Our packaging lines stack sacks and cartons by hand at the end of each line, and the lifting limits now stop us from running heavier units. We need a floor-mounted four-axis palletizing robot arm, 200 a year, which our integration team will install with its own grippers.

1. Payload 180 kg, gripper included, with up to 60 kg m² about the tool axis. A half turn of that load takes no more than 1.5 s.
2. Reach 3.2 m from the slew axis to the tool axis. At 2.4 m out, the tool flange works from 0.3 m to 1.8 m above the floor.
3. The load stays level in every position, also with the power off.
4. Slew of 180° each way. Top speeds of at least 100°/s in slew, 85°/s at both arm joints and 250°/s at the tool.
5. Repeatability within ±0.5 mm.
6. Tool face to ISO 9409-1-125-6-M10. The gripper needs two 8 mm air lines at 6 bar and a 24 V signal connection.
7. It bolts to our floor plates, which have eight M20 threads at ±345 by ±240 mm and ±240 by ±345 mm from the slew axis. The base, with its sockets, fits within 1.0 by 1.2 m.
8. Mass no more than 1,400 kg without the cabinet. It is lifted by slings.
9. Slew and both arm joints have hard stops at each end, which hold against the drive's full torque.
10. After a power failure, one person at the base can free any one axis.
11. Two-shift duty in a dusty hall, 0 to 40 °C.
12. A separate 400 V servo cabinet feeds it through plugs at the base.

The designer's answer:

**What the load asks of each joint**

1. **Link lengths.** The shoulder stands 360 mm out and 680 mm up, the lower arm is 1,200 mm, the forearm 1,400 mm, and the tool axis lies 300 mm beyond the wrist. With the elbow opened to its limit of 161°, shoulder to wrist is 2,565 mm, so reach is 360 + 2,565 + 300 = 3,225 mm. At 2.4 m out and 1.8 m up the forearm points about 9° above level, so I allow it 17°.

2. **Keeping the load level.** A motor at the wrist could do it, but would hold 180 × 9.81 × 0.3 = 530 N m all day, before the wrist's own weight. A second drive like the tool's, rated 560 N m, would barely cover that, and adds 22 kg at the far end. It also relies on a brake. I use two parallelograms in series: turntable to elbow plate, then elbow plate to wrist.
   - The rear one folds at 66° back and 114° forward. The lower arm works from 45° back to 95° forward.
   - The front one folds with the forearm 31° up. At 17° up the upper rod is only 100 mm from the forearm's line, so the payload alone puts 530 / 0.100 = 5.3 kN in it. A separate pad stops the forearm at 18°.

3. **Where the elbow motor sits.** A motor at the shoulder, with a crank and a third rod, keeps weight low. But over the elbow's 136° that linkage comes within 22° of folding. With a 300 mm crank, holding 3,800 N m there means 3,800 / (0.3 × sin 22°) = 34 kN in the rod. I put motor and reducer at the elbow and accept 94.5 kg × 9.81 × 1.2 m = 1,110 N m more at the shoulder when the lower arm is level.

4. **Carrying the arm's weight.** At full stretch the payload loads the shoulder with 180 × 9.81 × 2.565 = 4,530 N m. With the links I estimate about 10,000 N m, against a drive rated 7,400. A gas cylinder would help, but its charge must be watched. I use coil springs: four nests of three behind one piston. At full stretch, with the lower arm 80° forward, they pull 27 kN on a 125 mm lever, which is 3,400 N m. That leaves the drive about 6,600 N m. The core spring is the most stressed, with 1,400 N at 95° forward: 8 × 1,400 × 64 / (π × 7³) × 1.15 = 765 MPa, so the wire is set and shot peened.

**Four drives**

5. Axes 1 to 3 each have a 7.5 kW motor, 48 N m rated and 3,000 rpm at most, with a cycloidal reducer whose own bearings carry the joint. The tool has a 1.8 kW motor.

| Axis | Needs | Has, rated / peak | Top speed |
|---|---|---|---|
| Slew | about 6,100 N m to reach 100°/s in 1 s | 5,500 / 12,200 N m | 120°/s |
| Shoulder | 6,600 N m held | 7,400 / 17,500 N m | 98°/s |
| Elbow | 3,800 N m held | 5,500 / 12,200 N m | 113°/s |
| Tool | 335 N m for the half turn | 560 / 1,390 N m | 295°/s |

   The slew figure takes 180 × 3.225² = 1,870 kg m² for the load and an estimated 1,600 for the links. The tool figure is 60 kg m² × 4π / 1.5².

**Stopping a full turn**

6. **Slew.** A fixed post on the dog's circle would stop the turntable at 172°. I put the post on a lever that swings 35° each way, which moves the stop to 182°. Full torque pushes the 36 mm dog with 38 kN, 66 mm below its socket: about 550 MPa, still elastic in tempered 42CrMo4. In a crash the dog bends and is replaced.

7. **Arm joints.** Polyurethane pads of 60 × 80 mm sit on two horns of the lower arm. The shoulder's peak torque gives 17,500 / 0.261 = 67 kN, or 15 MPa on the pad round its screw holes.

**Iron near the floor, aluminium at the far end**

8. The 13 large pieces are sand castings. At 200 a year patterns and cores suit them, and cores give closed hollow beams, and rooms for grease and cables. Casting asks for 1.2° draft, 3 mm of stock on machined faces and windows for the cores.
   - The base is grey iron. Turntable, lower arm, brackets, elbow shaft and balancer housing are ductile iron, because they take the drives' and springs' pull.
   - Forearm, wrist, elbow plate and rods are A356, because their weight counts at the shoulder.
   - The lower arm is a box of about 256 × 214 mm with 9 mm walls. The forearm tapers from 262 × 162 to 122 × 128 mm.

9. The rod pins, wrist shaft and balancer pin are turned 42CrMo4 with ground journals. Covers and cable brackets are laser-cut sheet. The rod, wrist and elbow-plate pivots have pairs of tapered roller bearings, clamped through a ground spacer that sets their preload.

**Twenty-six lines through a turning joint**

10. All 26 lines rise through an 80 mm bore in the slew axis. Under the base they lie in a free loop of 1.3 m, so a half turn twists them by about 140° a metre. Power for the three large motors runs in single cores, which stand twisting better than one thick cable. Fourteen lines go on up the arm in a 70 mm sleeve with five clamps. The wrist's lines pass inside the forearm.

11. Four brake buttons sit beside the base sockets. They act only while a separate enabling button is held, and draw on a battery-backed 24 V line from the cabinet.

**Making**

- Castings: machine the pilots of motor and reducer in one set-up on axes 2 to 4; drill in jigs; paint with the fits masked.
- Slew gears: hob, case harden, grind the bores and flanks.
- Balancer rod and guide rods: grind and hard chrome.
- Buy motors, reducers, bearings, seals, clamps and connectors.

**Assembly and service**

1. Bolt down the base; fit the sockets, slew stop and slew reducer.
2. Lower the turntable on; add the cable tube.
3. Fit the shoulder drive, then the lower arm.
4. Close the balancer under a press, slide it in from behind and pin it. Add the slew motor.
5. Fit the forearm with its drive, then elbow shaft and plate.
6. Lower the bench-built wrist over the forearm's nose; fit both rods.
7. Lay the harness, fill with grease, set the zeros with pins and gauges, test brakes and switches.

Each reducer has grease ports on both sides. With the eye's pin out, the balancer rod's nut lands on the gland and cages the springs.

**Check against the brief**

1. Payload: the drives hold it by calculation, the shoulder at 89% of its rating. But 8% more than the estimated 10,000 N m would use up that margin, so the moment must be summed from the pieces' masses before release; the castings are to be load tested. Half turn: met, 335 of 560 N m, the rest being left for the rotor.
2. Reach: met, 3,225 mm against 3,200. Heights at 2.4 m: met, with the forearm 9° up at 1.8 m and 48° down at 0.3 m, of 17° and 119° allowed.
3. Level load: met by the linkage, whose rods match the arms' 1,200 and 1,400 mm and work no nearer than 14° to folding.
4. Slew: met, 180° each way. Top speeds: met by the gearing, 120, 98, 113 and 295°/s against 100, 85, 85 and 250, with the motors near 3,000 rpm, but only for the short middle of a move. At full stretch 98°/s takes 6,600 × 1.71 = 11 kW from a 7.5 kW motor, whose torque curve must still show the 6,600 / (183 × 0.85) = 42 N m for it.
5. Repeatability: to be tested.
6. Tool face, air and signal: met, with six M10 on 125 mm, two 8 mm lines with 10 bar fittings and a 12-pin 24 V socket.
7. Floor pattern: met, eight 22 mm holes at ±345 by ±240 and ±240 by ±345 mm. Base: met, about 890 × 1,060 mm within 1,000 × 1,200.
8. Mass: estimated at 1,200 kg; the first arm must be weighed. The sole has four M20 threads for eyebolts, which take the slings. The folded arm's centre of gravity, and the slings' clearance from it, are still to be worked out.
9. Hard stops: missed.
   - The dog bears full torque by calculation, 550 MPa of a 750 MPa yield. The lower arm's pads aren't shown to: at the forward end the weight of load and links raises the force to at most (17,500 + 6,600) / 0.261 = 92 kN, or 21 MPa, and their maker must be asked for the limit. The rest of the load path is to be tested. The forearm's 18° pad doesn't bear it, and a rising forearm meets that pad before the elbow's own stop until the lower arm is 161 − 90 − 18 = 53° forward. The elbow's peak torque can put 12,200 / 0.125 = 98 kN on its 30 × 80 mm, or 47 MPa round its screw holes, and 12,200 / 0.093 = 131 kN in the upper rod.
   - They don't absorb a full-speed run: the payload alone then carries about 1.7 kJ at the shoulder, and a pad takes an estimated 0.7 kJ. In slew, load and links carry 3,470 × 2.09² / 2 = 7.6 kJ. Limits and brakes must act first. As these can fail, slew and both arm joints must get stops that halt the full load from top speed before the robot is released for building, and so must the forearm at 18°.
   - For each of these stops I have still to work out the energy with links and motor rotor, the stroke, and the force that castings, rods and reducer can bear. The model doesn't have these stops yet; it still has only the dog and pads described above.
10. Brake release: provided for each axis; to be tested. It depends on the cabinet's battery. A freed arm joint drops under its load, with up to 6,600 N m at the shoulder; how to prop or slow it must be settled before release.
11. Dust, heat and life: to be tested, spring fatigue above all. The reducers' life in two shifts has to be calculated from the real cycle.
12. Cabinet plugs: met, with 70 A contacts for the large motors' 65 A peaks. Volume of 200 a year: processes chosen for it, not costed.

Weak spots: the turntable's cheek is thick behind the shoulder motor and may shrink there, so the first castings need an ultrasonic test. The balancer adds about 110 kg.

design.py (build123d, millimetres) builds the pieces and their assembly, and ends with product, the parts list, where each made piece names the folder of its shop programs. Its other words: bodies: what moves as one, the first standing still; joins: how the copies of a body hold; joints: a tree, each at 0 in the pose drawn; stops: copies that meet at the end of a range; loops: pins that close a linkage; couples: gears, screws, belts and cables; followers: pushed along until they touch; springs: their two ends; cables: drawn only; order: each copy with the way it comes from, and how far; show: about six seconds of the product at work; stands: false if it is held, hung or bolted down; mounted: what a wall, door or bench holds; pushed: stays until it is moved on; yearly: how many are made in a year; spec: the ratings, loads, sizes and flows of such a product; drives: what moves each axis; tools: tool points with their payload; unit: two parts of one bought reducer or screw. Part 1 of 5:

FILE: design.py
"""Four-axis palletizing robot: 180 kg payload, 3.2 m reach."""

import math
from functools import cache
from typing import NamedTuple

from build123d import *


# ---------------------------------------------------------------- axes and links; the arm points to -x
SHOULDER = (-360, 680)  # x, z of axis 2
LOWER_ARM, FOREARM = 1200, 1400
TOOL_OUT, TOOL_DOWN = 300, 235  # flange face from the wrist pivot
FRONT_LINK, REAR_LINK = (-360, 215), (510, 225)  # short sides of the two parallelograms
TRUNNION = (274, 664)
ANCHOR = (125, -11)  # the balancer's pin in the foot of the lower arm
BASE_TURN, LEAN, DROOP = 4, 10.7, 33.7
ARM_BACK_MOST, ARM_FORWARD_MOST = 45, 95  # working range of the lower arm, from upright
ELBOW_LEAST, ELBOW_MOST = 25, 161  # working range between lower arm and forearm
FOREARM_UP_MOST, FOREARM_DOWN_MOST = 17, 119  # working range of the forearm, from level
OVERRUN, BUFFER_TRAVEL = 0.5, 3  # degrees beyond these ranges at which a buffer touches, and by which it gives

# ---------------------------------------------------------------- shop sizes
STOCK = 3  # on machined faces of castings
DRAFT = 1.2
SLOPE = math.tan(math.radians(DRAFT))
PLAY = 0.02  # off the radius of a shaft in an H7 bore
DRIVE_PLAY = 0.01  # off the radius of a motor's or reducer's h6 pilot, in an H7 bore
PILOT_PLAY, SMALL_PILOT_PLAY = 0.08, 0.04  # off the radius of a cover's or flange's spigot: over 200 across, and under
CUP_FIT = 0.02  # off the radius of a cup's seat in aluminium, P7
STEEL_FIT = 0.01  # off the radius of an outer ring's seat in iron or steel, N7
LEAD = 0.8  # lead-in of a seat
EDGE_BREAK = 0.4  # on the rims of the castings' machined faces
CORD, GROOVE, GROOVE_WIDE = 3, 2.3, 4  # of the O-rings, which are squeezed by 23%
PITCH = {4: 0.7, 5: 0.8, 6: 1, 8: 1.25, 10: 1.5, 12: 1.75, 16: 2, 20: 2.5}
TAP_DRILL = {4: 3.3, 5: 4.2, 6: 5, 8: 6.8, 10: 8.5, 12: 10.2, 16: 14, 20: 17.5}
CLEARANCE = {4: 4.5, 5: 5.5, 6: 6.6, 8: 9, 10: 11, 12: 13.5, 16: 17.5, 20: 22}
HEAD = {4: 7, 5: 8.5, 6: 10, 8: 13, 10: 16, 12: 18, 16: 24, 20: 30}  # ISO 4762
COUNTERBORE = {6: 11, 8: 14, 10: 17.5, 12: 20, 16: 27}
KEY_SIZE = {4: 3, 5: 4, 6: 5, 8: 6, 10: 8, 12: 10, 16: 14, 20: 17}
BUTTON = {4: (7.6, 2.2), 5: (9.5, 2.75), 6: (10.5, 3.3), 8: (14, 4.4)}  # ISO 7380 head: across, high
ORANGE, BLACK, BLACKENED, STEEL = "#e8891c paint", "black paint", "blackened steel", "steel"
UP, DOWN, NEAR, FAR, AFT, FORWARD = (0, 0, 1), (0, 0, -1), (0, -1, 0), (0, 1, 0), (1, 0, 0), (-1, 0, 0)


class Motor(NamedTuple):
    flange: float
    plate: float
    pilot: float
    circle: float
    shaft: float
    shaft_length: float
    body: float
    cover: float
    cover_length: float
    screw: int
    key: tuple  # wide, high, long, depth in the shaft


class Reducer(NamedTuple):
    carrier: float  # radii
    neck: float
    flange: float
    body: float
    bore: float
    levels: tuple  # from the output face: neck, flange, seat, spigot end, back, motor face
    case_circle: float
    output_circle: float
    output_seals: tuple
    grease_ways: float = 0  # radius of three passages through the carrier


class Bearing(NamedTuple):
    bore: float
    outside: float
    width: float
    cup: float
    seal: tuple  # shaft, width
    nut: tuple  # outside, width, pitch


class Spring(NamedTuple):
    outside: float
    wire: float
    coils: float
    free: float


class Row(NamedTuple):
    """A section of the lower arm: its front face leans in from the far edge to a bevel."""
    z: float
    front: float
    rear: float
    bevel: float
    lean: float = 4
    sunk: float = 0  # of the near side


class Line(NamedTuple):
    """A cable or hose, and its place in a bundle."""
    d: float
    radius: float
    angle: float


def lay(radius, start, step, lines):
    """One layer of a bundle, from the lines' diameters by name."""
    return {name: Line(d, radius, start + step * k) for k, (name, d) in enumerate(lines.items())}


def motor_lines(axis):
    """A main motor is fed by single cores, which bear twist and bending far better than one thick cable."""
    return {**{f"{axis} {core}": 7.5 for core in CORES}, f"{axis} brake": 5, f"{axis} encoder": 8}


class Clamp(NamedTuple):
    bore: float
    width: float
    loop: tuple  # its middle: beside the screws, above the ears' underside


MAIN_MOTOR = Motor(180, 20, 114.3, 200, 42, 79, 240, 126, 75, 12, (12, 8, 56, 5))  # 7.5 kW, 48 N m, 120 at peak, 3000 rpm at most
WRIST_MOTOR = Motor(130, 12, 110, 145, 22, 55, 150, 88, 57, 8, (6, 6, 36, 3.5))  # 1.8 kW, 11.5 N m
SHAFT_COLLAR = 7  # a motor shaft's shoulder stands this far before its flange
SLEW_GEAR = Reducer(200, 226, 262, 215, 66, (10, 31, 83, 108, 150, 0), 243, 180, (164,))  # RV-500C class
SHOULDER_GEAR = Reducer(150, 165, 195, 163, 29, (14, 30, 60, 84, 140, 178), 182, 120, (60,), 45)  # RV-700N class
ELBOW_GEAR = Reducer(115, 135, 165, 135, 29, (14, 30, 60, 84, 140, 178), 152, 84, (60,), 45)  # RV-500N class
FLANGE_GEAR = Reducer(68, 79, 100, 79, 20, (12, 22, 34, 47, 72, 98), 90, 55, (35, 64))  # RV-100N class
SLEW_RATIO, SHOULDER_RATIO, ELBOW_RATIO, FLANGE_RATIO = 37.34, 183, 159, 61
MODULE, PINION_TEETH, WHEEL_TEETH, BACKLASH = 3, 25, 100, 0.12
ROD_BEARING = Bearing(45, 75, 20, 15.5, (55, 8), (65, 13, 1.5))  # 32009, GUK 9
WRIST_BEARING = Bearing(60, 95, 23, 17.5, (70, 10), (80, 14, 2))  # 32012, GUK 12
ELBOW_BEARING = Bearing(70, 110, 25, 19, (85, 10), (92, 14, 2))  # 32014, GUK 14

# base
SOLE, SOLE_CORNER, SOLE_TOP, FLOOR_HOLES = 376, 250, 45, (345, 240)
# Four DIN 580 eyebolts in the sole's corners take the slings; the arm is folded, so that its weight lies between them
EYEBOLT, EYEBOLT_COLLAR, EYEBOLT_AT, FLOOR_DOWEL_AT = 20, 42, 292.5, 262
NECK, BASE_TOP, BLOCK_SIDE, BLOCK_TOP = 265, 208, 440, 165
BOX_END, BOX_SIDE, BOX_TOP, BASE_WALL = 650, 202, 145, 12
SUMP_FLOOR, SUMP_WALL, SUMP_RADIUS, SUMP_SEAL = 130, 8, 222, (90, 110, 12)  # the grease room under the slew reducer
STOP_PIVOT, STOP_LEVER, STOP_PLATE, STOP_SWING = (0, -404), 100, 8, 35
LEVER_HALF, LEVER_THICK, LEVER_BORE = 30, 25, 18
LEVER_ROOM = LEVER_THICK + 1.5  # under the pivot's collar, as rolled plate may be 1 mm over
STOP_POST, POST_COLLAR, POST_BUFFER = 20, 4, (30, 30)  # radius; height of its collar; radius and height of its sleeve
STOP_PIN, STOP_PIN_HIGH, PIVOT_HIGH, STOP_SPIGOT, STOP_SOCKET = 18, 18, 34, 15, 36  # radius, heights; radius and depth of pins and pivot in the base
# The dog stays elastic under the drive's peak torque; in a crash it is the piece that bends, at about 90 kN, and is renewed
DOG_CIRCLE, DOG_RADIUS, DOG_LENGTH, DOG_SOCKET, DOG_ROOF = 338, 18, 78, 62, 15  # it runs outside the post, so that it swings the lever back without jamming
DOG_BOSS, DOG_ROOT = 42, 268  # radius of its boss, and where that begins inside the skirt
POINTER_AT, POINTER, GAUGE_PEG = (50, -4), 80, 12  # from the stop's pivot; a gauge, pegged in two holes of the turntable, forks over the pointer at zero
CLEAT_REACH = 87  # from the wall of the connector box to the harness
# turntable
SKIRT, DECK_UNDER, DECK, HUB_TOP, SLEW_FACE, TUBE_PAD, MOTOR_PAD = 285, 304, 352, 368, 291, 380, 395  # heights
SKIRT_RADIUS, GEAR_ROOM, TUBE_FLANGE, TUBE_PILOT, SLEW_MOTOR_ANGLE = 300, 158, 95, 50, 60
TUBE, TUBE_BORE, TUBE_ENDS, TUBE_GROOVE = 90, 80, (-270, 12), -213
GEAR_FACE, GEAR_WIDTH = 315, 30
CHEEK_RADIUS, CHEEK_FACE, CHEEK_TOP = 212, -97, 760
BALANCER_Y, FORK_INSIDE, FORK_OUTSIDE = -192, 148, 190  # the rear cheeks, either side of the balancer's plane
# lower arm, about the shoulder: x aft, z along the arm
ARM_FACE, CARRIER_FACE, ARM_WEB, ARM_SIDE, ARM_BACK, ARM_WALL = -100, -105, -140, -320, -106, 9  # y
ARM_ROWS = [Row(-76, -176, 141, 18), Row(60, -174, 141, 18), Row(165, -168, 137, 21), Row(300, -157, 132, 60), Row(450, -144, 127, 66), Row(750, -136, 120, 54), Row(920, -138, 116, 52, 8), Row(1090, -156, 113, 66, 24)]
NECK_ROW = Row(1190, -173, 113, 46, 23, 74)  # the beam runs out into the head
FOOT_RADIUS, HEAD_RADIUS, HEAD_POCKET, HEAD_LEDGE = 200, 176, 102, -215
ARM_COVERS, ARM_COVER = [(19, 442), (19, 840)], (100, 135)
ARM_PADS, PAD_FACE = (335, 950), -322
ZERO_PIN, SHOULDER_ZERO, ELBOW_ZERO = 20, (226, 211), (190, 190)  # radius and angle of the holes that line up with the lower arm upright and the forearm level
# Two horns on the far side carry a buffer on each flank, which bears its drive's peak torque at 15 MPa and takes 0.7 kJ
BUFFER, BUFFER_HIGH, BUFFER_BACK, BUFFER_HOLES = (60, 80), 34, 4, 25  # radially and along y; with its steel back; that back; screws from the middle
BUFFER_Y, HORN_TIP = -54, -10
SHOULDER_STOP, FORWARD_STOP, REAR_STOP = 261, 198, 30  # radius, and angles of the two anvils on the cheek
BLOCK_RADIUS, BACK_STOP = 250, 311.5  # the stop block's face, which the arm meets when the rear buffer has given
ELBOW_STOP, FOLDED_STOP, STRETCHED_STOP = 221, 222, 35  # radius, and angles of the two anvils on the forearm
GREASE_GALLERY, FOOT_PORT, HEAD_PORT = 54, (-2, -36), (60, -122)  # radius of a recess before each carrier; x, z and angle, y of the ports that feed it
# forearm, about the elbow: -x along the arm
FORE_ROWS = [(60, 170, -130, 84), (260, 141, -121, 81), (750, 111, -94, 74), (1150, 88, -70, 68), (1400, 64, -58, 64)]  # along, top, bottom, half width
HOUSING_RADIUS, HOUSING_NEAR, HOUSING_FAR, NOSE_RADIUS, NOSE_HALF, FORE_WALL = 185, -94, 88, 68, 72, 11
FORE_COVER_AT, FORE_COVER, FORE_PAD = (-680, -2), (104, 148), -80
FORE_WINDOWS, FORE_WINDOW = [(-440, 79), (-1000, 71)], (110, 66)  # x and y of the cable ways in the far side
FORE_CLAMP = (-1150, 76, -22)
# elbow plate and rods
PLATE_NEAR, PLATE_FAR, PLATE_PARTING, HUB_RADIUS, HUB_NEAR, HUB_FAR = -385, -335, -352, 73, -392, -295
ROD_END, ROD_WIDTH, UPPER_ROD_Y, REAR_ROD_Y, BOW = 56, 90, -262, -315, 168  # radius, width, near faces, the rear rod's sag
ROD_BEARING_AT = (10, 71)  # the outer faces of the two cones, from the mouth
FRONT_REACH, REAR_REACH, PIN_FLANGE, CAP_THICK = 106, 60, 46, 10  # from a pin's flange to the rod end
# wrist, about its pivot
WRIST_NEAR, WRIST_FAR, WRIST_FRONT, WRIST_STEP, WRIST_FLOOR, WRIST_UNDER = -140, 125, -430, -62, -38, -150
WRIST_BOSS, WRIST_FACE, WRIST_GAP, WRIST_DRUM, HUB, TOOL_FLANGE, TOOL_THICK = 66, 3, 77, 120, 75, 80, 20
COVER_BORE, COVER_SPIGOT = FLANGE_GEAR.flange + 2, 10  # the seal cover's spigot, with an O-ring at half its length
# A tail on the forearm's nose covers a switch in the wrist's far wall, and then meets a buffer, 13 degrees before the upper rod's dead centre
WRIST_WALL, WRIST_STOP, WRIST_TOUCH, WRIST_BUFFER, WRIST_BUFFER_Y = 20, 125, FOREARM_UP_MOST + 2 * OVERRUN, (30, 80), 89
TAIL_REACH, TAIL_FACE, ANVIL_WALL = 165, 102, 26  # radius and far face of the tail; the wall that carries the buffer
SENSOR, SENSOR_NUT = (18, 62), (24, 4)  # thread and length; across flats and height
SENSOR_EARLY = 2.5  # degrees by which the switch may trip before the tail's edge reaches its middle
ZERO_KEY, FLANGE_ZERO = 8, 240  # width and angle of the slots in tool flange and seal cover, which take one gauge key at zero
# balancer, about its trunnion: z toward the lower arm
LOBE_PITCH, LOBE, LOBE_BORE, BALANCER_BACK, BALANCER_FLOOR, BALANCER_SEAM, SPRING_SEAT, GLAND_FACE = 68, 77, 64, -135, -121, 205, 300, 345
LOBE_MOUTH, WAIST = 70, (96, 80)  # the bores' radius at the seam; that of the room between them, at seam and floor
TRUNNION_FACE, PIVOT_PIN, PIN_BODY = 142, 40, 45
NEEDLES, EYE_BEARING, EYE_RACE = (47, 18), (68, 38), 51  # outside and width of HK 4018-RS and of SL04 5008 PP, both sealed; outside of the latter's inner ring
GLAND_OUTSIDE, GLAND_BUSH, GLAND_FLANGE, GLAND_GREASE, WIPER = 52, 70, 10, -14, (40, 52, 7)
PISTON_THICK, PISTON_LOBE, PISTON_TO_EYE, EYE_SHANK, EYE_RADIUS, EYE_WIDTH, PULL_ROD = 25, 58, 622, 130, 48, 50, 40
PISTON_THREAD, EYE_THREAD, ROD_PITCH, EYE_NUT = 27, 36, 2, (55, 18)
GUIDE_ROD, GUIDE_FOOT, GUIDE_SPIGOT, GUIDE_LENGTH, SEAT_LENGTH, GUIDE_STEP = 16, 12, 25, 125, 100, 5
# Four nests of three, of alternate hand, pull with 18 kN at dead centre and 30 kN at full lean. They are sized for fatigue: with the wire's curvature
# they bear 770 MPa at the most and swing by 300 over the whole stroke, which set and shot-peened spring wire endures (EN 13906-1)
OUTER_SPRING, INNER_SPRING, CORE_SPRING = Spring(120, 12, 14.5, 586), Spring(93, 9, 18, 590), Spring(71, 7, 24, 588)
# harness
SLEEVE, LOOP_SLEEVE, BOOT, BRANCH_SLEEVE, LEAD_SLEEVE, CLAMP_EAR, STAR_LENGTH = 70, 64, 96, 40, 26, 4, 30
BIG_CLAMP, SMALL_CLAMP = Clamp(SLEEVE, 75, (55, 37)), Clamp(BRANCH_SLEEVE, 60, (38, 22))
CORES, HEART, WRIST_LEADS = ("U", "V", "W", "earth"), {"wrist power": 9, "tool": 9, "wrist encoder": 8}, {"air 1": 8, "air 2": 8, "wrist brake": 5, "wrist switch": 5}
ARM_LINES = {**lay(6.3, 0, 120, HEART), **lay(16.5, 0, 360 / 11, {**WRIST_LEADS, **motor_lines("elbow"), "elbow switch": 5})}
LINES = {**ARM_LINES, **lay(26, 162, 22, {**motor_lines("slew"), **motor_lines("shoulder")})}
WRIST_LINES = lay(13, 0, 360 / 7, {**HEART, **WRIST_LEADS})
# Between cleat and tube star the harness lies in a free loop of 1.3 m under the base, so that 180 degrees of slew twist it by 140 a metre
LOOP_RADIUS, LOOP_CENTRES, LOOP_HIGH, RISER_BEND, ARCH = 130, (230, 170), 33, 110, (75, 242)  # the arch over the tube: radius and bearing
ANGLE_THICK, ANGLE_BEND, SHELF_THICK = 6, 8, 5
BOARD, BOARD_HOLES, BOARD_AT, STANDOFF = (86, 76), (36, 31), (120, 0), 10  # the buttons' stems end 0.5 under the membrane
BOARD_PLUGS = [(-20, 26), (14, 26), (-37, 8)]  # supply, brakes, enabling button
BUTTONS = [(x, -18) for x in (-24, -8, 8, 24)]  # brake release, axes 1 to 4
LAMPS = [(x + 0.94, 12.5) for x, _ in BUTTONS]  # lit while a brake is off
BEZEL, BEZEL_THICK, MEMBRANE, GASKET, SQUEEZE = (92, 80), 2, 1, 2, 0.2
FINGER_HOLE = 14  # a fingertip enters it by 4, and a button switches at 2.6


# ---------------------------------------------------------------- where things lie
def place(x, y, z, up=UP, across=None):
    """A frame with its z along up."""
    return Location(Plane((x, y, z), across or ((0, 1, 0) if abs(up[0]) > 0.9 else (1, 0, 0)), up))


def spot(frame, x=0, y=0, z=0):
    return tuple(round(v, 4) + 0 for v in (frame * Pos(x, y, z)).position)


def way(frame, x=0, y=0, z=1):
    return tuple(round(v, 7) + 0 for v in (frame * Pos(x, y, z)).position - frame.position)


def polar(radius, angle):
    return radius * math.cos(math.radians(angle)), radius * math.sin(math.radians(angle))


def ring(radius, count, z=0, start=0):
    return [Pos(*polar(radius, start + 360 * k / count), z) for k in range(count)]


def groups(radius, start, step, z):
    """Three groups of four, between the crankshafts of a reducer's carrier."""
    return [Pos(*polar(radius, start + 120 * g + step * (k - 1.5)), z) for g in range(3) for k in range(4)]


def grid(x, y, z=0):
    return [Pos(a * x, b * y, z) for a in (-1, 1) for b in (-1, 1)]


def on_draft(x, y, z, out):
    """A frame on a drafted wall of the base, whose foot is at x, y; its y points up the wall."""
    lean = (z + STOCK) * SLOPE
    return AT_BASE * place(x - out[0] * lean, y - out[1] * lean, z, (out[0], out[1], SLOPE), (-out[1], out[0], 0))


def tangent(radius, angle, y, side, back=0, lean=0):
    """A frame on a stop's face, about an axis along y; it looks round the circle the way of side, and lies behind the angle by back."""
    normal = polar(side, angle + 90)
    x, z = (at - n * back for at, n in zip(polar(radius, angle), normal))
    return place(x, y, z, (normal[0], lean, normal[1]), (normal[1], 0, -normal[0]))


WORLD = Location()
AT_BASE = Rot(0, 0, BASE_TURN)
AT_SHOULDER = Pos(SHOULDER[0], 0, SHOULDER[1])
AT_ARM = AT_SHOULDER * Rot(0, LEAN, 0)
AT_ELBOW = Pos(spot(AT_ARM, z=LOWER_ARM))
AT_FOREARM = AT_ELBOW * Rot(0, -DROOP, 0)
AT_WRIST = Pos(spot(AT_FOREARM, x=-FOREARM))
AT_FRONT, AT_HORN = (f * Pos(FRONT_LINK[0], 0, FRONT_LINK[1]) for f in (AT_ELBOW, AT_WRIST))
AT_REAR, AT_BRACKET = (f * Pos(REAR_LINK[0], 0, REAR_LINK[1]) for f in (AT_ELBOW, AT_SHOULDER))
AT_UPPER_ROD, AT_REAR_ROD = AT_FRONT * Rot(0, -DROOP, 0), AT_BRACKET * Rot(0, LEAN, 0)
AT_TOOL = AT_WRIST * Pos(-TOOL_OUT, 0, 0)

SLEW_DRIVE = place(0, 0, SLEW_FACE, DOWN)
SHOULDER_DRIVE = AT_SHOULDER * place(0, CARRIER_FACE, 0, FAR)
ELBOW_DRIVE = AT_FOREARM * place(0, CARRIER_FACE, 0, FAR, FORWARD)
FLANGE_DRIVE = AT_TOOL * place(0, 0, WRIST_FLOOR - FLANGE_GEAR.levels[5], UP, FAR)
GEAR_CENTRES = MODULE * (PINION_TEETH + WHEEL_TEETH) / 2
SLEW_MOTOR = Rot(0, 0, SLEW_MOTOR_ANGLE) * Pos(GEAR_CENTRES, 0, MOTOR_PAD) * Rot(0, 0, 90)
MAIN_MOTORS = [SLEW_MOTOR, SHOULDER_DRIVE * Pos(0, 0, SHOULDER_GEAR.levels[5]), ELBOW_DRIVE * Pos(0, 0, ELBOW_GEAR.levels[5])]
FLANGE_MOTOR = FLANGE_DRIVE * Pos(0, 0, FLANGE_GEAR.levels[5])
PINION_LENGTH = MOTOR_PAD - SHAFT_COLLAR - GEAR_FACE + 1
AT_PINION = SLEW_MOTOR * Pos(0, 0, -SHAFT_COLLAR - PINION_LENGTH)
AT_WHEEL = Pos(0, 0, GEAR_FACE) * Rot(0, 0, SLEW_MOTOR_ANGLE)
AT_TUBE = Pos(0, 0, TUBE_PAD)
FOOT_FACE, HEAD_FACE = AT_ARM * place(0, ARM_WEB, 0, NEAR), AT_ARM * place(0, ARM_WEB, LOWER_ARM, NEAR)
AT_ELBOW_SHAFT = AT_ARM * place(0, HEAD_LEDGE, LOWER_ARM, NEAR)
AT_ELBOW_CAP = AT_ELBOW * place(0, HUB_NEAR, 0, NEAR)
AT_WRIST_SHAFT = AT_WRIST * place(0, WRIST_NEAR - WRIST_FACE, 0, NEAR)
AT_WRIST_CAP = AT_WRIST * place(0, WRIST_FAR + WRIST_FACE, 0, FAR)
AT_FLANGE = AT_TOOL * Pos(0, 0, -TOOL_DOWN)
AT_SEAL_COVER = AT_TOOL * place(0, 0, WRIST_UNDER, DOWN)

# The mouth of each rod end, z the way its pin goes in: elbow plate front, wrist horn, elbow plate rear, turntable bracket
ROD_ENDS = [AT_FRONT * place(0, UPPER_ROD_Y, 0, FAR), AT_HORN * place(0, UPPER_ROD_Y + ROD_WIDTH, 0, NEAR), AT_REAR * place(0, REAR_ROD_Y, 0, FAR), AT_BRACKET * place(0, REAR_ROD_Y, 0, FAR)]
FLIP = Rot(180, 0, 0)
ROD_PINS = [end * Pos(0, 0, -reach) * FLIP for end, reach in zip(ROD_ENDS, (FRONT_REACH, FRONT_REACH, REAR_REACH, REAR_REACH))]
ROD_CAPS = [end * Pos(0, 0, ROD_WIDTH) for end in ROD_ENDS]

ANCHOR_AT = Vector(spot(AT_ARM, ANCHOR[0], BALANCER_Y, ANCHOR[1]))
TRUNNION_AT = Vector(TRUNNION[0], BALANCER_Y, TRUNNION[1])
PULL = ANCHOR_AT - TRUNNION_AT
AT_BALANCER = Location(Plane(TRUNNION_AT, (PULL.Z, 0, -PULL.X), PULL))
AT_PISTON = AT_BALANCER * Pos(0, 0, PULL.length - PISTON_TO_EYE)
AT_EYE = AT_BALANCER * Pos(0, 0, PULL.length)
SPRING_FITTED = round(SPRING_SEAT - (PULL.length - PISTON_TO_EYE + PISTON_THICK), 2)
INNER_FITTED, CORE_FITTED = (round(SPRING_FITTED - 2 * steps * GUIDE_STEP, 2) for steps in (1, 2))
TRUNNION_PINS = [Pos(TRUNNION_AT) * place(0, side[1] * (FORK_OUTSIDE - 2), 0, side) for side in (NEAR, FAR)]
AT_BALANCER_PIN = AT_ARM * place(ANCHOR[0], ARM_SIDE + 2, ANCHOR[1], NEAR)
TRUNNION_BEARINGS = [AT_BALANCER * place(0, side[1] * TRUNNION_FACE, 0, side) for side in (NEAR, FAR)]
AT_EYE_BEARING = AT_EYE * place(0, 0, 0, NEAR)

AT_STOP = AT_BASE * Pos(*STOP_PIVOT, BLOCK_TOP)
AT_LEVER = AT_STOP * Pos(0, 0, STOP_PLATE + 0.1)
AT_POST = AT_LEVER * Pos(0, STOP_LEVER, LEVER_THICK)
STOP_PINS = [AT_STOP * Rot(0, 0, side * STOP_SWING) * Pos(-side * (LEVER_HALF + STOP_PIN), STOP_LEVER, STOP_PLATE) for side in (1, -1)]
AT_DOG = place(0, DOG_CIRCLE, SKIRT, DOWN)
# On the lower arm: leaning forward and back; elbow stretched and folded
BUFFER_SEATS = [*(tangent(SHOULDER_STOP, angle, BUFFER_Y, side, BUFFER_HIGH, SLOPE) for side, angle in ((1, FORWARD_STOP - ARM_FORWARD_MOST - OVERRUN), (-1, REAR_STOP + ARM_BACK_MOST + OVERRUN))),
                *(Pos(0, 0, LOWER_ARM) * tangent(ELBOW_STOP, angle + 90, BUFFER_Y, side, BUFFER_HIGH, SLOPE) for side, angle in ((1, STRETCHED_STOP - ELBOW_MOST - OVERRUN), (-1, FOLDED_STOP - ELBOW_LEAST + OVERRUN)))]
BUFFERS = [AT_ARM * f for f in BUFFER_SEATS]
AT_WRIST_BUFFER = AT_WRIST * tangent(WRIST_STOP, 180 - WRIST_TOUCH, WRIST_BUFFER_Y, 1, BUFFER_HIGH) * Rot(0, 0, 90)
AT_WRIST_SWITCH = AT_WRIST * place(0, WRIST_FAR - WRIST_WALL, 0, FAR) * Pos(*polar(WRIST_STOP, 180 + FOREARM_UP_MOST + OVERRUN + SENSOR_EARLY))
BLOCK_COVERS = [on_draft(0, side[1] * BLOCK_SIDE, 70, side) for side in (NEAR, FAR)]
AT_BATTERY_COVER = on_draft(582, -BOX_SIDE, 72, NEAR)
AT_GASKET = on_draft(BOX_END, 0, 76, AFT)
GASKET_FITTED, MEMBRANE_FITTED = (thick * (1 - SQUEEZE) for thick in (GASKET, MEMBRANE))
AT_CONNECTORS = AT_GASKET * Pos(0, 0, GASKET_FITTED)
CONNECTOR_PLATE, EARTH_AT = 4, (-60, -29)
AT_CLEAT, AT_BASE_EARTH = on_draft(400, BOX_SIDE, 77, FAR), on_draft(582, BOX_SIDE, 72, FAR)  # the earth faces the battery's window
AT_POWER, AT_SIGNAL = (AT_CONNECTORS * Pos(x, 12, CONNECTOR_PLATE) for x in (-95, 25))
AT_BOARD = AT_CONNECTORS * Pos(*BOARD_AT, CONNECTOR_PLATE - STANDOFF - 1.6)
AT_MEMBRANE, AT_ENABLE = AT_CONNECTORS * Pos(*BOARD_AT, CONNECTOR_PLATE), AT_CONNECTORS * Pos(20, -29, CONNECTOR_PLATE)
AT_BEZEL = AT_MEMBRANE * Pos(0, 0, MEMBRANE_FITTED)
ARM_COVER_FRAMES = [AT_ARM * place(x, ARM_SIDE, z, NEAR) for x, z in ARM_COVERS]
AT_FORE_COVER = AT_FOREARM * place(FORE_COVER_AT[0], FORE_PAD, FORE_COVER_AT[1], NEAR)
TAGS = [AT_WRIST * place(x, WRIST_NEAR, -28, NEAR) for x in (-300, -224)]
SWITCH, SWITCH_PAD, SWITCH_EYE = (118, 40, 34), (216, 119), (-39, 18)  # sizes; radius and angle of its pad; place and diameter of the active face on its underside
SWITCH_GLAND = place(-14, SWITCH[1] / 2 + 18, 16, FAR)
AT_SWITCH = AT_FOREARM * Rot(0, 90 - SWITCH_PAD[1], 0) * place(0, -91, SWITCH_PAD[0], UP, FAR)  # the lower arm's zeroing lug runs under it at 4 mm as the elbow's range ends
CLIP_PAD, LEAD_LOOP = (-150, 35, 163), (12, 3.5)  # x, y and its top at the parting; the middle of the clip's loop: beside the screw, above the pad
AT_LEAD_CLIP = AT_FOREARM * place(*CLIP_PAD[:2], CLIP_PAD[2] - CLIP_PAD[1] * SLOPE, (0, SLOPE, 1)) * Rot(0, 0, -90)

# Angle brackets: z off the face that they stand on, y along the foot, the web on the -y side
ARM_BRACKETS = [AT_ARM * place(45, PAD_FACE, z, NEAR, DOWN) for z in ARM_PADS]
AT_DECK_BRACKET = place(-135, -275, DECK, UP, NEAR)
AT_GUARD = place(-112, -35, HUB_TOP + 6, UP, FAR)
AT_SHELF = AT_WRIST * place(-290, WRIST_FAR, -72, FAR, FORWARD)
AT_FORE_PLATE = AT_FOREARM * place(-250, HOUSING_FAR, 70, FAR, FORWARD)


def on_web(x, high):
    return place(x, -ANGLE_BEND, high, FAR)


CLAMPS = [AT_DECK_BRACKET * on_web(37, 134) * Rot(0, 0, -90), ARM_BRACKETS[0] * on_web(-60, 51) * Rot(0, 0, 180), ARM_BRACKETS[1] * on_web(60, 51) * Rot(0, 0, 180),
          AT_FORE_PLATE * Pos(-35, 78, ANGLE_THICK) * Rot(0, 0, -56), AT_ELBOW * place(-268, PLATE_NEAR, 178, NEAR) * Rot(0, 0, -20)]
WRIST_CLAMPS = [AT_FOREARM * place(*FORE_CLAMP, FAR, FORWARD), AT_WRIST * place(-175, WRIST_FAR, -48, FAR, FORWARD)]  # either side of the wrist pivot
SHELF_SOCKET = AT_SHELF * place(88, -2 * SHELF_THICK, 70, NEAR)
SOCKET_NUT, BACKSHELL = 4, (20, 70)  # height; radius and height
AT_BACKSHELL = SHELF_SOCKET * Pos(0, 0, -SHELF_THICK - SOCKET_NUT) * FLIP
AIR_FITTINGS = [*(AT_CONNECTORS * Pos(x, -29, CONNECTOR_PLATE) for x in (-140, -108)), *(AT_SHELF * place(x, -SHELF_THICK, 122, FAR) for x in (132, 100))]


# ---------------------------------------------------------------- holes, seats and screws
class Hole(NamedTuple):
    at: tuple
    along: tuple
    d: float
    depth: float
    tap: float = 0
    tap_depth: float = 0
    pitch: float = 0
    reamed: bool = False
    counterbore: tuple = ()  # across, deep
    countersink: float = 0  # across, 90 degrees


class Seat(NamedTuple):
    """A round machined face or bore: its floor lies at 'at' and looks along 'up'."""
    at: tuple
    up: tuple
    r: float
    depth: float
    cored: float = 0  # no metal inside this radius
    fit: bool = False


class Flat(NamedTuple):
    """An oblong machined face; its length lies along x."""
    at: tuple
    up: tuple
    length: float
    width: float
    depth: float


class Rim(NamedTuple):
    """A round edge of a machined face, which is broken."""
    at: tuple
    up: tuple
    r: float
    inside: bool = False
    free: tuple = ()  # from and to which angle, seen onto the face, if a wall stands over the rest


class Screws(NamedTuple):
    """Screws of one size: a pattern of head faces, repeated in each of the frames. Socket heads are 12.9; all go in with threadlocker."""
    name: str
    d: int
    length: int
    grip: float
    frames: list
    pattern: list
    sunk: float = 0
    kind: str = "ISO4762"
    pitch: float = 0  # if it is fine

    def places(self, *which):
        return [self.frames[k] * p for k in which or range(len(self.frames)) for p in self.pattern]

    def names(self, *which):
        n = len(self.pattern)
        return [f"{self.name}-{k * n + i + 1}" for k in which or range(len(self.frames)) for i in range(n)]

    def seen_from(self, piece, which):
        return self.pattern if piece is None else [piece.inverse() * p for p in self.places(*which)]

    def clear(self, piece=None, *which, above=0, depth=None):
        """The holes that they pass through, in the frame of that piece."""
        bore = (COUNTERBORE[self.d], self.sunk) if self.sunk else ()
        cone = 2.25 * self.d + 2 * above if self.kind == "ISO10642" else 0
        return [Hole(spot(p, z=self.sunk + above), way(p, z=-1), CLEARANCE[self.d], depth or self.grip + self.sunk + above + 1, counterbore=bore, countersink=cone) for p in self.seen_from(piece, which)]

    def tapped(self, piece=None, *which, through=0):
        """The holes that they screw into; through: the thickness of a wall that is tapped right through."""
        pitch, core = (self.pitch, self.d - self.pitch) if self.pitch else (PITCH[self.d], TAP_DRILL[self.d])
        thread = math.ceil(max(self.length - self.grip, through) + 2.2 * pitch)
        return [Hole(spot(p, z=-self.grip), way(p, z=-1), core, thread + math.ceil(2 * pitch), self.d, thread, self.pitch) for p in self.seen_from(piece, which)]


def tapped(at, along, d, depth):
    return Hole(at, along, TAP_DRILL[d], depth + math.ceil(2 * PITCH[d]), d, depth)


def reamed(frame, piece, d, depth, z=0):
    """A dowel hole that goes down the frame's z."""
    local = piece.inverse() * frame
    return Hole(spot(local, z=z), way(local, z=-1), d, depth, reamed=True)


def case_screws(name, gear, frame, d, length, count, sunk=0):
    flange, seat = gear.levels[1:3]
    return Screws(name, d, length, seat - flange - sunk, [frame], [p * FLIP for p in ring(gear.case_circle, count, flange + sunk, 180 / count)], sunk)


def motor_pattern(motor):
    return ring(motor.circle / 2, 4, motor.plate, 45)


def cap_screws(name, frames, radius, count):
    return Screws(name, 6, 16, CAP_THICK - 6.5, frames, ring(radius, count, CAP_THICK - 6.5, 180 / count), 6.5)


def cover_screws(name, frames, size, d=5, length=12, thick=3, inset=(10, 15)):
    return Screws(name, d, length, thick, frames, grid(size[0] / 2 - inset[0], size[1] / 2 - inset[1], thick), kind="ISO7380")


BLOCK_COVER, BATTERY_COVER, CONNECTOR_SIZE, CONNECTOR_WINDOW, TAG = (140, 88), (112, 108), (372, 118), (336, 86), (26, 44)
FLOOR_SEATS, WASHER = grid(*FLOOR_HOLES, SOLE_TOP) + grid(*FLOOR_HOLES[::-1], SOLE_TOP), (21, 37, 3)  # ISO 7089: bore, outside, thickness
FLOOR = Screws("Floor screw", 20, 80, SOLE_TOP + WASHER[2], [AT_BASE], [p * Pos(0, 0, WASHER[2]) for p in FLOOR_SEATS])
SLEW_CASE = case_screws("Slew case screw", SLEW_GEAR, SLEW_DRIVE, 16, 80, 16, 12)
SHOULDER_CASE = case_screws("Shoulder case screw", SHOULDER_GEAR, SHOULDER_DRIVE, 12, 55, 16)
ELBOW_CASE = case_screws("Elbow case screw", ELBOW_GEAR, ELBOW_DRIVE, 12, 55, 16)
FLANGE_CASE = case_screws("Flange case screw", FLANGE_GEAR, FLANGE_DRIVE, 8, 30, 12)
SLEW_OUTPUT = Screws("Turntable screw", 16, 100, HUB_TOP - 2 - SLEW_FACE, [WORLD], groups(SLEW_GEAR.output_circle, 0, 10, HUB_TOP - 2))
FOOT_OUTPUT = Screws("Foot screw", 16, 60, CARRIER_FACE - ARM_WEB, [FOOT_FACE], groups(SHOULDER_GEAR.output_circle, 42, 14, 0))
HEAD_OUTPUT = Screws("Head screw", 16, 60, CARRIER_FACE - ARM_WEB, [HEAD_FACE], groups(ELBOW_GEAR.output_circle, 0, 24, 0))
HUB_LENGTH = TOOL_DOWN + WRIST_FLOOR - FLANGE_GEAR.levels[5]
TOOL_OUTPUT = Screws("Hub screw", 10, 110, HUB_LENGTH - 11, [AT_FLANGE], [p * FLIP for p in ring(FLANGE_GEAR.output_circle, 6, 11, 15)], 11)
MOTOR_SCREWS = Screws("Motor screw", 12, 40, MAIN_MOTOR.plate, MAIN_MOTORS, motor_pattern(MAIN_MOTOR))
WRIST_MOTOR_SCREWS = Screws("Wrist motor screw", 8, 25, WRIST_MOTOR.plate, [FLANGE_MOTOR], motor_pattern(WRIST_MOTOR))
INPUT_SCREWS = Screws("Input gear screw", 12, 50, 28, MAIN_MOTORS[1:], [Pos(0, 0, -MAIN_MOTOR.shaft_length - 28) * FLIP])
WRIST_INPUT_SCREW = Screws("Wrist input screw", 8, 30, 15, [FLANGE_MOTOR], [Pos(0, 0, -WRIST_MOTOR.shaft_length - 15) * FLIP])
PINION_SCREW = Screws("Pinion screw", 12, 35, 12, [AT_PINION], [Pos(0, 0, -10) * FLIP], kind="ISO10642")
WHEEL_SCREWS = Screws("Centre gear screw", 8, 35, GEAR_WIDTH - 9, [AT_WHEEL], ring(68, 6, GEAR_WIDTH - 9), 9)
TUBE_SCREWS = Screws("Tube flange screw", 12, 25, 12, [AT_TUBE], ring(78, 8, 12, 22.5))
ELBOW_SHAFT_SCREWS = Screws("Elbow shaft screw", 10, 30, 11, [AT_ELBOW_SHAFT], ring(115, 18, 11, 10), 7)
ELBOW_CAP_SCREWS = cap_screws("Elbow cap screw", [AT_ELBOW_CAP], 62, 6)
WRIST_CAP_SCREWS = cap_screws("Wrist cap screw", [AT_WRIST_SHAFT, AT_WRIST_CAP], 55, 8)
ROD_CAP_SCREWS = cap_screws("Rod cap screw", ROD_CAPS, 46.5, 6)
PIN_SCREWS = Screws("Pin screw", 8, 20, 4, ROD_PINS, ring(36.5, 6, 4), 8)
SEAL_COVER_SCREWS = Screws("Seal cover screw", 6, 16, 4, [AT_SEAL_COVER], ring(111, 6, 4, 30), 14)
TRUNNION_SCREWS = Screws("Trunnion screw", 8, 20, 5, TRUNNION_PINS, ring(46, 4, 5, 45), 9)
BALANCER_PIN_SCREWS = cap_screws("Balancer pin screw", [AT_BALANCER_PIN], 30, 3)
BALANCER_SCREWS = Screws("Balancer screw", 16, 80, 48, [AT_BALANCER], ring(129, 4, BALANCER_SEAM + 48))
BRACKET_FEET = [Pos(254, BALANCER_Y + side * 172, CHEEK_TOP) for side in (-1, 1)]
BRACKET_SCREWS = Screws("Bracket screw", 16, 45, 22, BRACKET_FEET, [Pos(x, 0, 22) for x in (-24, 24)])
AT_STOP_BLOCK = AT_SHOULDER * place(0, CHEEK_FACE, 0, NEAR)
STOP_BLOCK_SCREWS = Screws("Stop block screw", 12, 50, 27, [AT_STOP_BLOCK], [Pos(*polar(BLOCK_RADIUS + 2, t), 27) for t in (292, 306)], 13)
AT_SHEAR_PIN, SHEAR_PIN = AT_STOP_BLOCK * Pos(*polar(BLOCK_RADIUS + 2, 299)), (20, 50)  # it takes the blow off the screws
SHEAR_PIN_OVER = 0.02  # m6, in H7 holes
BUFFER_SCREWS = Screws("Buffer screw", 8, 20, BUFFER_BACK, [*BUFFERS, AT_WRIST_BUFFER], [Pos(0, y, BUFFER_BACK) for y in (-BUFFER_HOLES, BUFFER_HOLES)])
DOG_SCREW = Screws("Dog screw", 12, 35, DOG_ROOF, [AT_DOG], [Pos(0, 0, -DOG_SOCKET - DOG_ROOF) * FLIP])
PIVOT_SCREW = Screws("Stop pivot screw", 12, 100, STOP_SOCKET + STOP_PLATE + PIVOT_HIGH, [AT_STOP], [Pos(0, 0, STOP_PLATE + PIVOT_HIGH)])
STOP_PIN_SCREWS = Screws("Stop pin screw", 12, 80, STOP_SOCKET + STOP_PLATE + STOP_PIN_HIGH, STOP_PINS, [Pos(0, 0, STOP_PIN_HIGH)])
STOP_PLATE_SCREWS = Screws("Stop plate screw", 10, 25, STOP_PLATE, [AT_STOP], [Pos(x, 100, STOP_PLATE) for x in (-125, 125)])
BLOCK_COVER_SCREWS = cover_screws("Block cover screw", BLOCK_COVERS, BLOCK_COVER, inset=(9, 9))
BATTERY_COVER_SCREWS = cover_screws("Battery cover screw", [AT_BATTERY_COVER], BATTERY_COVER, inset=(9, 9))
ARM_COVER_SCREWS = cover_screws("Arm cover screw", ARM_COVER_FRAMES, ARM_COVER)
FORE_COVER_SCREWS = cover_screws("Forearm cover screw", [AT_FORE_COVER], FORE_COVER)
CONNECTOR_SCREWS = Screws("Connector plate screw", 6, 16, CONNECTOR_PLATE + GASKET_FITTED, [AT_CONNECTORS], [Pos(x, y, CONNECTOR_PLATE) for x in (-176, 0, 176) for y in (-51, 51)], kind="ISO7380")
POWER_SCREWS = Screws("Power socket screw", 4, 10, 5, [AT_POWER], grid(65, 16, 5))  # Han 24B
SIGNAL_SCREWS = Screws("Signal socket screw", 4, 10, 5, [AT_SIGNAL], grid(41.5, 16, 5))  # Han 10B
EARTH_STUD = Screws("Earth stud", 6, 12, CONNECTOR_PLATE + 1, [AT_CONNECTORS], [Pos(*EARTH_AT, CONNECTOR_PLATE)])
EARTH_SCREW = Screws("Earth screw", 6, 12, 1, [AT_BASE_EARTH], [Pos(0, 0, -BASE_WALL - 1) * FLIP])
CLEAT_SCREWS = Screws("Cleat screw", 8, 25, BASE_WALL, [AT_CLEAT], [Pos(0, y, 0) for y in (-22, 22)], kind="ISO10642")  # their seats are cut through the cast skin
BOARD_SCREWS = Screws("Board screw", 4, 6, 1.6, [AT_BOARD], [p * FLIP for p in grid(*BOARD_HOLES)], kind="ISO7380")
BEZEL_SCREWS = Screws("Bezel screw", 4, 8, BEZEL_THICK + MEMBRANE_FITTED, [AT_BEZEL], grid(*BOARD_HOLES, BEZEL_THICK), kind="ISO7380")
BATTERY_SCREWS = Screws("Battery screw", 4, 10, 3, [AT_BATTERY_COVER], [Pos(x, 0, 3) for x in (-24, 24)], kind="ISO7380")
TAG_SCREWS = Screws("Tag screw", 5, 12, 2, TAGS, [Pos(0, y, 2) for y in (-10, 10)], kind="ISO7380")
SWITCH_SCREWS = Screws("Switch screw", 5, 45, SWITCH[2], [AT_SWITCH], [Pos(x, 0, SWITCH[2]) for x in (13, 47)])
LEAD_CLIP_SCREW = Screws("Lead clip screw", 5, 12, 1, [AT_LEAD_CLIP], [Pos(0, 0, 1)], kind="ISO7380")
BRACKET_FOOT_SCREWS = Screws("Angle screw", 8, 16, ANGLE_THICK, [*ARM_BRACKETS, AT_DECK_BRACKET, AT_GUARD], [Pos(x, 23, ANGLE_THICK) for x in (-16, 16)], kind="ISO7380")
SHELF_SCREWS = Screws("Shelf screw", 8, 20, SHELF_THICK, [AT_SHELF], [Pos(x, 48, SHELF_THICK) for x in (-22, 22)], kind="ISO7380")
FORE_PLATE_SCREWS = Screws("Clamp plate screw", 8, 20, ANGLE_THICK, [AT_FORE_PLATE], [Pos(x, 0, ANGLE_THICK) for x in (-18, 18)], kind="ISO7380")
CLAMP_SCREWS = Screws("Clamp screw", 6, 10, CLAMP_EAR, CLAMPS[:4], [Pos(x, 0, CLAMP_EAR) for x in (-22, 22)], kind="ISO7380")
ELBOW_CLAMP_SCREWS = CLAMP_SCREWS._replace(name="Elbow clamp screw", length=16, frames=CLAMPS[4:])
WRIST_CLAMP_SCREWS = CLAMP_SCREWS._replace(name="Wrist clamp screw", length=16, frames=WRIST_CLAMPS)
# Each axis has a port on either side of its reducer, so that new grease drives the old out through it
SUMP_SLANT = 10  # square to the base's flank
SUMP_PORT = AT_BASE * place(-NECK - 3, 0, 156, (-polar(1, SUMP_SLANT)[0], 0, polar(1, SUMP_SLANT)[1]), FAR)
MAIN_PLUGS = [Pos(*polar(128, 150), HUB_TOP), SUMP_PORT] + [m * Pos(0, y, 0) for m in MAIN_MOTORS[1:] for y in (-108, 108)]
GREASE_PLUGS = Screws("Grease plug", 12, 10, 0, MAIN_PLUGS, [WORLD], kind="DIN 906", pitch=1.5)
ARM_PORTS = [AT_ARM * place(FOOT_PORT[0], ARM_SIDE + 1, FOOT_PORT[1], NEAR), AT_ARM * Pos(0, HEAD_PORT[1], LOWER_ARM) * Rot(0, 90 - HEAD_PORT[0], 0) * Pos(0, 0, HEAD_RADIUS)]
ARM_PLUGS = GREASE_PLUGS._replace(name="Arm grease plug", d=16, frames=ARM_PORTS)

WRIST_PLUGS = Screws("Wrist grease plug", 8, 8, 0, [FLANGE_MOTOR * Pos(0, -73, 0), AT_TOOL * place(*polar(WRIST_DRUM, 120), WRIST_UNDER + COVER_SPIGOT + 6, (*polar(1, 120), 0), UP)], [WORLD], kind="DIN 906", pitch=1)

# Dowels that clock a link on its carrier: the frame stands on the joint face and looks into the link
DOWELS = [Pos(*polar(SLEW_GEAR.output_circle, 180), SLEW_FACE), FOOT_FACE * Rot(0, 0, 222) * Pos(SHOULDER_GEAR.output_circle, 0, ARM_WEB - CARRIER_FACE),
          HEAD_FACE * Pos(*polar(ELBOW_GEAR.output_circle, 180), ARM_WEB - CARRIER_FACE), AT_FLANGE * Rot(0, 0, 165) * Pos(FLANGE_GEAR.output_circle, 0, HUB_LENGTH) * FLIP,
          AT_FLANGE * Pos(*polar(50, 165), TOOL_THICK) * FLIP, *BRACKET_FEET[:1], *(AT_BALANCER * Pos(x, 0, BALANCER_SEAM) for x in (-108, 108))]
DOWEL, DOWEL_LENGTH = 10, 20
DOWEL_DEPTH = DOWEL_LENGTH / 2 + 1
DOWEL_SLOT = (14, DOWEL + 0.02)  # long and wide, F8: where a pilot or a first dowel centres a piece, the dowel that clocks it stands in a radial slot
TURNTABLE_SLOTS, ARM_SLOTS = [DOWELS[0] * FLIP], [AT_ARM.inverse() * f * FLIP for f in DOWELS[1:3]]
HUB_SLOTS = [AT_FLANGE.inverse() * DOWELS[3] * FLIP * Pos(-1, 0, 0)]  # set in, clear of the outer O-ring
CAP_SLOTS = [AT_BALANCER.inverse() * DOWELS[7] * FLIP]
AT_COVER_DOWEL, COVER_DOWEL = AT_SEAL_COVER * Pos(110, 0, 0), (5, 10)  # keeps the seal cover's zeroing slot in its place


def dowel_hole(k, piece, link=True):
    return reamed(DOWELS[k] * FLIP if link else DOWELS[k], piece, DOWEL, DOWEL_DEPTH)


# ---------------------------------------------------------------- sketches and features
def outline(points):
    """A closed outline in XY; a third number rounds that corner."""
    corners = [Vector(p[0], p[1]) for p in points]
    runs = []
    for k, (p, here) in enumerate(zip(points, corners)):
        if len(p) < 3 or not p[2]:
            runs.append([here])
            continue
        u, v = (corners[k - 1] - here).normalized(), (corners[(k + 1) % len(points)] - here).normalized()
        half = math.radians(u.get_angle(v)) / 2
        back = p[2] / math.tan(half)
        runs.append([here + u * back, here + (u + v).normalized() * (p[2] / math.sin(half) - p[2]), here + v * back])
    edges = []
    for run, after in zip(runs, runs[1:] + runs[:1]):
        if len(run) == 3:
            edges.append(Edge.make_three_point_arc(*run))
        if (after[0] - run[-1]).length > 1e-6:
            edges.append(Edge.make_line(run[-1], after[0]))
    face = Face(Wire(edges))
    return face if face.normal_at().Z > 0 else Face(Wire([e.reversed() for e in edges[::-1]]))


def oblong(x0, x1, y0, y1, r=0):
    return outline([(x0, y0, r), (x1, y0, r), (x1, y1, r), (x0, y1, r)])


def centred(size, r=0, at=(0, 0)):
    return oblong(at[0] - size[0] / 2, at[0] + size[0] / 2, at[1] - size[1] / 2, at[1] + size[1] / 2, r)


def disc(r, at=(0, 0)):
    return Face(Wire.make_circle(r, Plane((*at, 0))))


def symmetric(points):
    """An outline from its right half, mirrored about y."""
    return outline(points + [(-p[0], *p[1:]) for p in points[::-1]])


def slab(face, start, end, draft=0, edge=0):
    """A sketch drawn up or down z from start to end; it narrows by the draft, and its far edge is rounded."""
    high = abs(end - start)
    solid = Solid.extrude_taper(face, (0, 0, high), draft) if draft else Solid.extrude(face, (0, 0, high))
    if edge:
        solid = solid.fillet(edge, solid.faces().sort_by(Axis.Z)[-1].edges())
    return Pos(0, 0, start) * (solid if end > start else solid.mirror(Plane.XY))


def across(face, start, end, draft=0, edge=0):
    """The same along y: the sketch's x and y are the piece's x and z."""
    return Plane.XZ.location * slab(face, -start, -end, draft, edge)


def along(face, start, end):
    """The same along x: the sketch's x and y are the piece's y and z."""
    return Plane.YZ.location * slab(face, start, end)


def parted(face, near, parting, far, edge=0):
    """A sketch drawn along y with draft to both sides of the parting."""
    return [across(face, parting, end, DRAFT, edge) for end in (near, far)]


def half_section(points):
    return Plane.XZ.location * outline(points)


def spun(points):
    return Solid.revolve(half_section(points), 360, Axis.Z)


def tube(outside, inside, z0, z1):
    return spun([(inside, z0), (outside, z0), (outside, z1), (inside, z1)])


@cache
def hole_shape(d, depth, tap, tap_depth, is_reamed, counterbore, countersink):
    if is_reamed:
        side = [(d / 2 + 0.3, 0), (d / 2, -0.3), (d / 2, -depth), (d / 2 - 0.1, -depth), (0, -depth - 0.3 * (d - 0.2))]
    elif countersink:
        side = [(countersink / 2, 0), (d / 2, (d - countersink) / 2), (d / 2, -depth), (0, -depth - 0.3 * d)]
    else:
        wide, deep = (tap, tap_depth) if tap else counterbore or (0, 0)
        side = ([(wide / 2, 0), (wide / 2, -deep), (d / 2, -deep)] if wide else [(d / 2, 0)]) + [(d / 2, -depth), (0, -depth - 0.3 * d)]
    return spun([(0, 0.1), (tap / 2, 0.1), *side[1:]] if tap else [(0, 0), *side])


def drill(holes):
    """Drills, counterbores, taps and reams the active part."""
    add([place(*h.at, h.along) * FLIP * hole_shape(h.d, h.depth, h.tap, h.tap_depth, h.reamed, h.counterbore, h.countersink) for h in holes], mode=Mode.SUBTRACT)


def machine(seats):
    """Faces and bores the active part; a fit has its lead-in."""
    cuts = []
    for s in seats:
        if isinstance(s, Flat):
            cut = slab(centred((s.length, s.width)), 0, s.depth + 1)
        else:
            mouth = [(s.r, s.depth - LEAD), (s.r + LEAD, s.depth), (0, s.depth)] if s.fit else [(s.r, s.depth + 1), (0, s.depth + 1)]
            cut = spun([(0, 0), (s.r, 0), *mouth])
        cuts.append(place(*s.at, s.up) * cut)
    add(cuts, mode=Mode.SUBTRACT)


def mill_dowel_slots(mouths):
    """Each goes down its frame's z and lies along its x, with a lead-in."""
    length, width = DOWEL_SLOT
    slot, mouth = (centred((length + 2 * out, width + 2 * out), width / 2 + out) for out in (0, LEAD))
    add([f * cut for f in mouths for cut in (slab(slot, 0, -DOWEL_DEPTH), slab(mouth, 0, -2 * LEAD, 45))], mode=Mode.SUBTRACT)


def finish(casting, room, seats, holes):
    """The features that every cast link has: its body, its cored room, its machined faces, its holes."""
    add(casting)
    add(room, mode=Mode.SUBTRACT)
    machine(seats)
    drill(holes)


def seat(at, y, up, r, depth, cored=0, fit=False):
    """A seat about an axis along y through at = (x, z)."""
    return Seat((at[0], y, at[1]), up, r, depth, cored, fit)


def rim(at, y, up, r, parting=None, **more):
    """The rim of a boss along y, which has the radius r at its parting if it is drafted."""
    return Rim((at[0], y, at[1]), up, r if parting is None else r - abs(y - parting) * SLOPE, **more)


def bearing_seats(at, face, up, boss, bearing, depth):
    """The face of a boss and the seat of a bearing's cup behind it."""
    core = bearing.outside / 2 - 5
    return [seat(at, face, up, boss + 3, STOCK, core), seat(at, face - up[1] * depth, up, bearing.outside / 2 - CUP_FIT, depth, core, True)]


def tooling_hole(at, start, depth, along_y=FAR):
    """A through hole along y, by which a casting is screwed to the table."""
    return Hole((at[0], start, at[1]), along_y, 8, depth)


def from_both_sides(places, near, far, depth):
    """Tooling holes through two walls: those of the near wall, then those of the far one."""
    return [tooling_hole(at, start, depth, along_y) for start, along_y in ((near, FAR), (far, NEAR)) for at in places]


def lug(frame, half, length, taper=0):
    """The outline in x and z of a lug behind a stop's face; one flank tapers in toward its heel."""
    return [spot(frame, x, 0, z)[::2] for x, z in ((-half, 0), (half, 0), (half - max(taper, 0), -length), (-half - min(taper, 0), -length))]


def drafted_lug(points, root, tip, level=BUFFER_Y):
    """A lug along y that has its outline at the level where the buffers stand."""
    grown = offset(outline(points), abs(root - level) * SLOPE, kind=Kind.INTERSECTION, mode=Mode.PRIVATE).face()
    return across(grown, root, tip, DRAFT, 2)


def sector(section, start, sweep):
    """A section as (radius, z), swept about z."""
    return Rot(0, 0, start) * Solid.revolve(half_section(section), sweep, Axis.Z)


# ================================================================ castings
# ---------------------------------------------------------------- base
BLOCK_PLAN = [(200, -150), (195, -350, 12), (105, -425, 12), (78, -BLOCK_SIDE, 8)]
BLOCK_ROOM = [(184, -150), (181, -343, 8), (74, -BLOCK_SIDE + BASE_WALL, 8)]
BOX_INSIDE = BOX_SIDE - BASE_WALL - (10 + STOCK) * SLOPE  # at the box's floor
BASE_DOWELS = [Hole(spot(p), DOWN, 16, SOLE_TOP + 3, reamed=True) for p in grid(FLOOR_DOWEL_AT, FLOOR_DOWEL_AT, SOLE_TOP + 2)[1:]]
LIFTING_THREADS = [tapped(spot(p), DOWN, EYEBOLT, SOLE_TOP) for p in grid(EYEBOLT_AT, EYEBOLT_AT, SOLE_TOP)]
STOP_SOCKETS = [(*spot(AT_BASE.inverse() * f)[:2], BLOCK_TOP - STOP_SOCKET) for f in (AT_STOP, *STOP_PINS)]


@cache
def base_casting():
    with BuildPart() as base:
        add(slab(symmetric([(SOLE_CORNER, -SOLE, 50), (SOLE, -SOLE_CORNER, 50), (SOLE, SOLE_CORNER, 50), (SOLE_CORNER, SOLE, 50)]), -STOCK, SOLE_TOP + 2, DRAFT, 6))
        add(along(outline([(-135, 22, 30), (135, 22, 30), (175, 60), (-175, 60)]), -SOLE - 5, 0), mode=Mode.SUBTRACT)  # low between the front feet
        revolve(half_section([(0, 10), (370, 10), (369, 21), (284, 74, 90), (NECK + 1, 170, 150), (NECK - 1, BASE_TOP + STOCK), (0, BASE_TOP + STOCK)]), Axis.Z)
        for side in (0, 180):
            add(Rot(0, 0, side) * slab(symmetric(BLOCK_PLAN), -STOCK, BLOCK_TOP, DRAFT, 4))
        add(slab(oblong(220, BOX_END, -BOX_SIDE, BOX_SIDE, 12), -STOCK, BOX_TOP, DRAFT, 5))
        add(slab(oblong(300, BOX_END + 16, -BOX_SIDE - 24, BOX_SIDE + 24, 10), -STOCK, 11, DRAFT, 3))
    return base.part


@cache
def base_room():
    """The hollow under the neck, the side blocks and the connector box, with their windows, and the slew reducer's sump"""
    bore, under, shaft = SLEW_GEAR.body - 4, SUMP_FLOOR - SUMP_WALL, SUMP_SEAL[1] / 2 - 5
    hollow = [(0, -40), (348, -40), (348, 10), (274, 64, 80), (256, 163, 8), (SUMP_RADIUS + SUMP_WALL, 163, 8), (SUMP_RADIUS + SUMP_WALL, under, 16), (76, under), (68, under - 10), (shaft, under - 10)]
    sump = [(shaft, SUMP_FLOOR), (SUMP_RADIUS, SUMP_FLOOR, 8), (SUMP_RADIUS, 163), (bore, 163), (bore, BASE_TOP + 40), (0, BASE_TOP + 40)]
    with BuildPart() as blocks:
        add([Rot(0, 0, side) * slab(symmetric(BLOCK_ROOM), -40, BLOCK_TOP - roof, edge=6) for side, roof in ((0, 22), (180, 14))])
        add(slab(disc(SUMP_RADIUS + SUMP_WALL + 2), BLOCK_TOP, under - 2, edge=18), mode=Mode.SUBTRACT)  # the sump's bowl passes through them
    with BuildPart() as room:
        revolve(half_section(hollow + sump), Axis.Z)
        add(slab(oblong(-275, -SUMP_RADIUS - 4, -16, 16), 136, 170), mode=Mode.SUBTRACT)  # under the grease port
        add(blocks.solids())
        add([slab(disc(32, at[:2]), BLOCK_TOP, 88, edge=8) for at in STOP_SOCKETS], mode=Mode.SUBTRACT)
        add(slab(oblong(240, BOX_END - BASE_WALL - 2, -BOX_INSIDE, BOX_INSIDE, 10), 10, BOX_TOP - 11, DRAFT, 6))
        add(slab(oblong(280, BOX_END - 50, 30 - BOX_INSIDE, BOX_INSIDE - 30, 30), -40, 12))
        for frame, size in ((BLOCK_COVERS[0], (102, 52)), (BLOCK_COVERS[1], (102, 52)), (AT_BATTERY_COVER, (74, 72)), (AT_GASKET, CONNECTOR_WINDOW)):
            add(AT_BASE.inverse() * frame * slab(centred(size, 5), -30, 40))
    return [room.part, *(slab(disc(18, hole.at[:2]), -40, 6) for hole in LIFTING_THREADS)]  # room for the holding screws
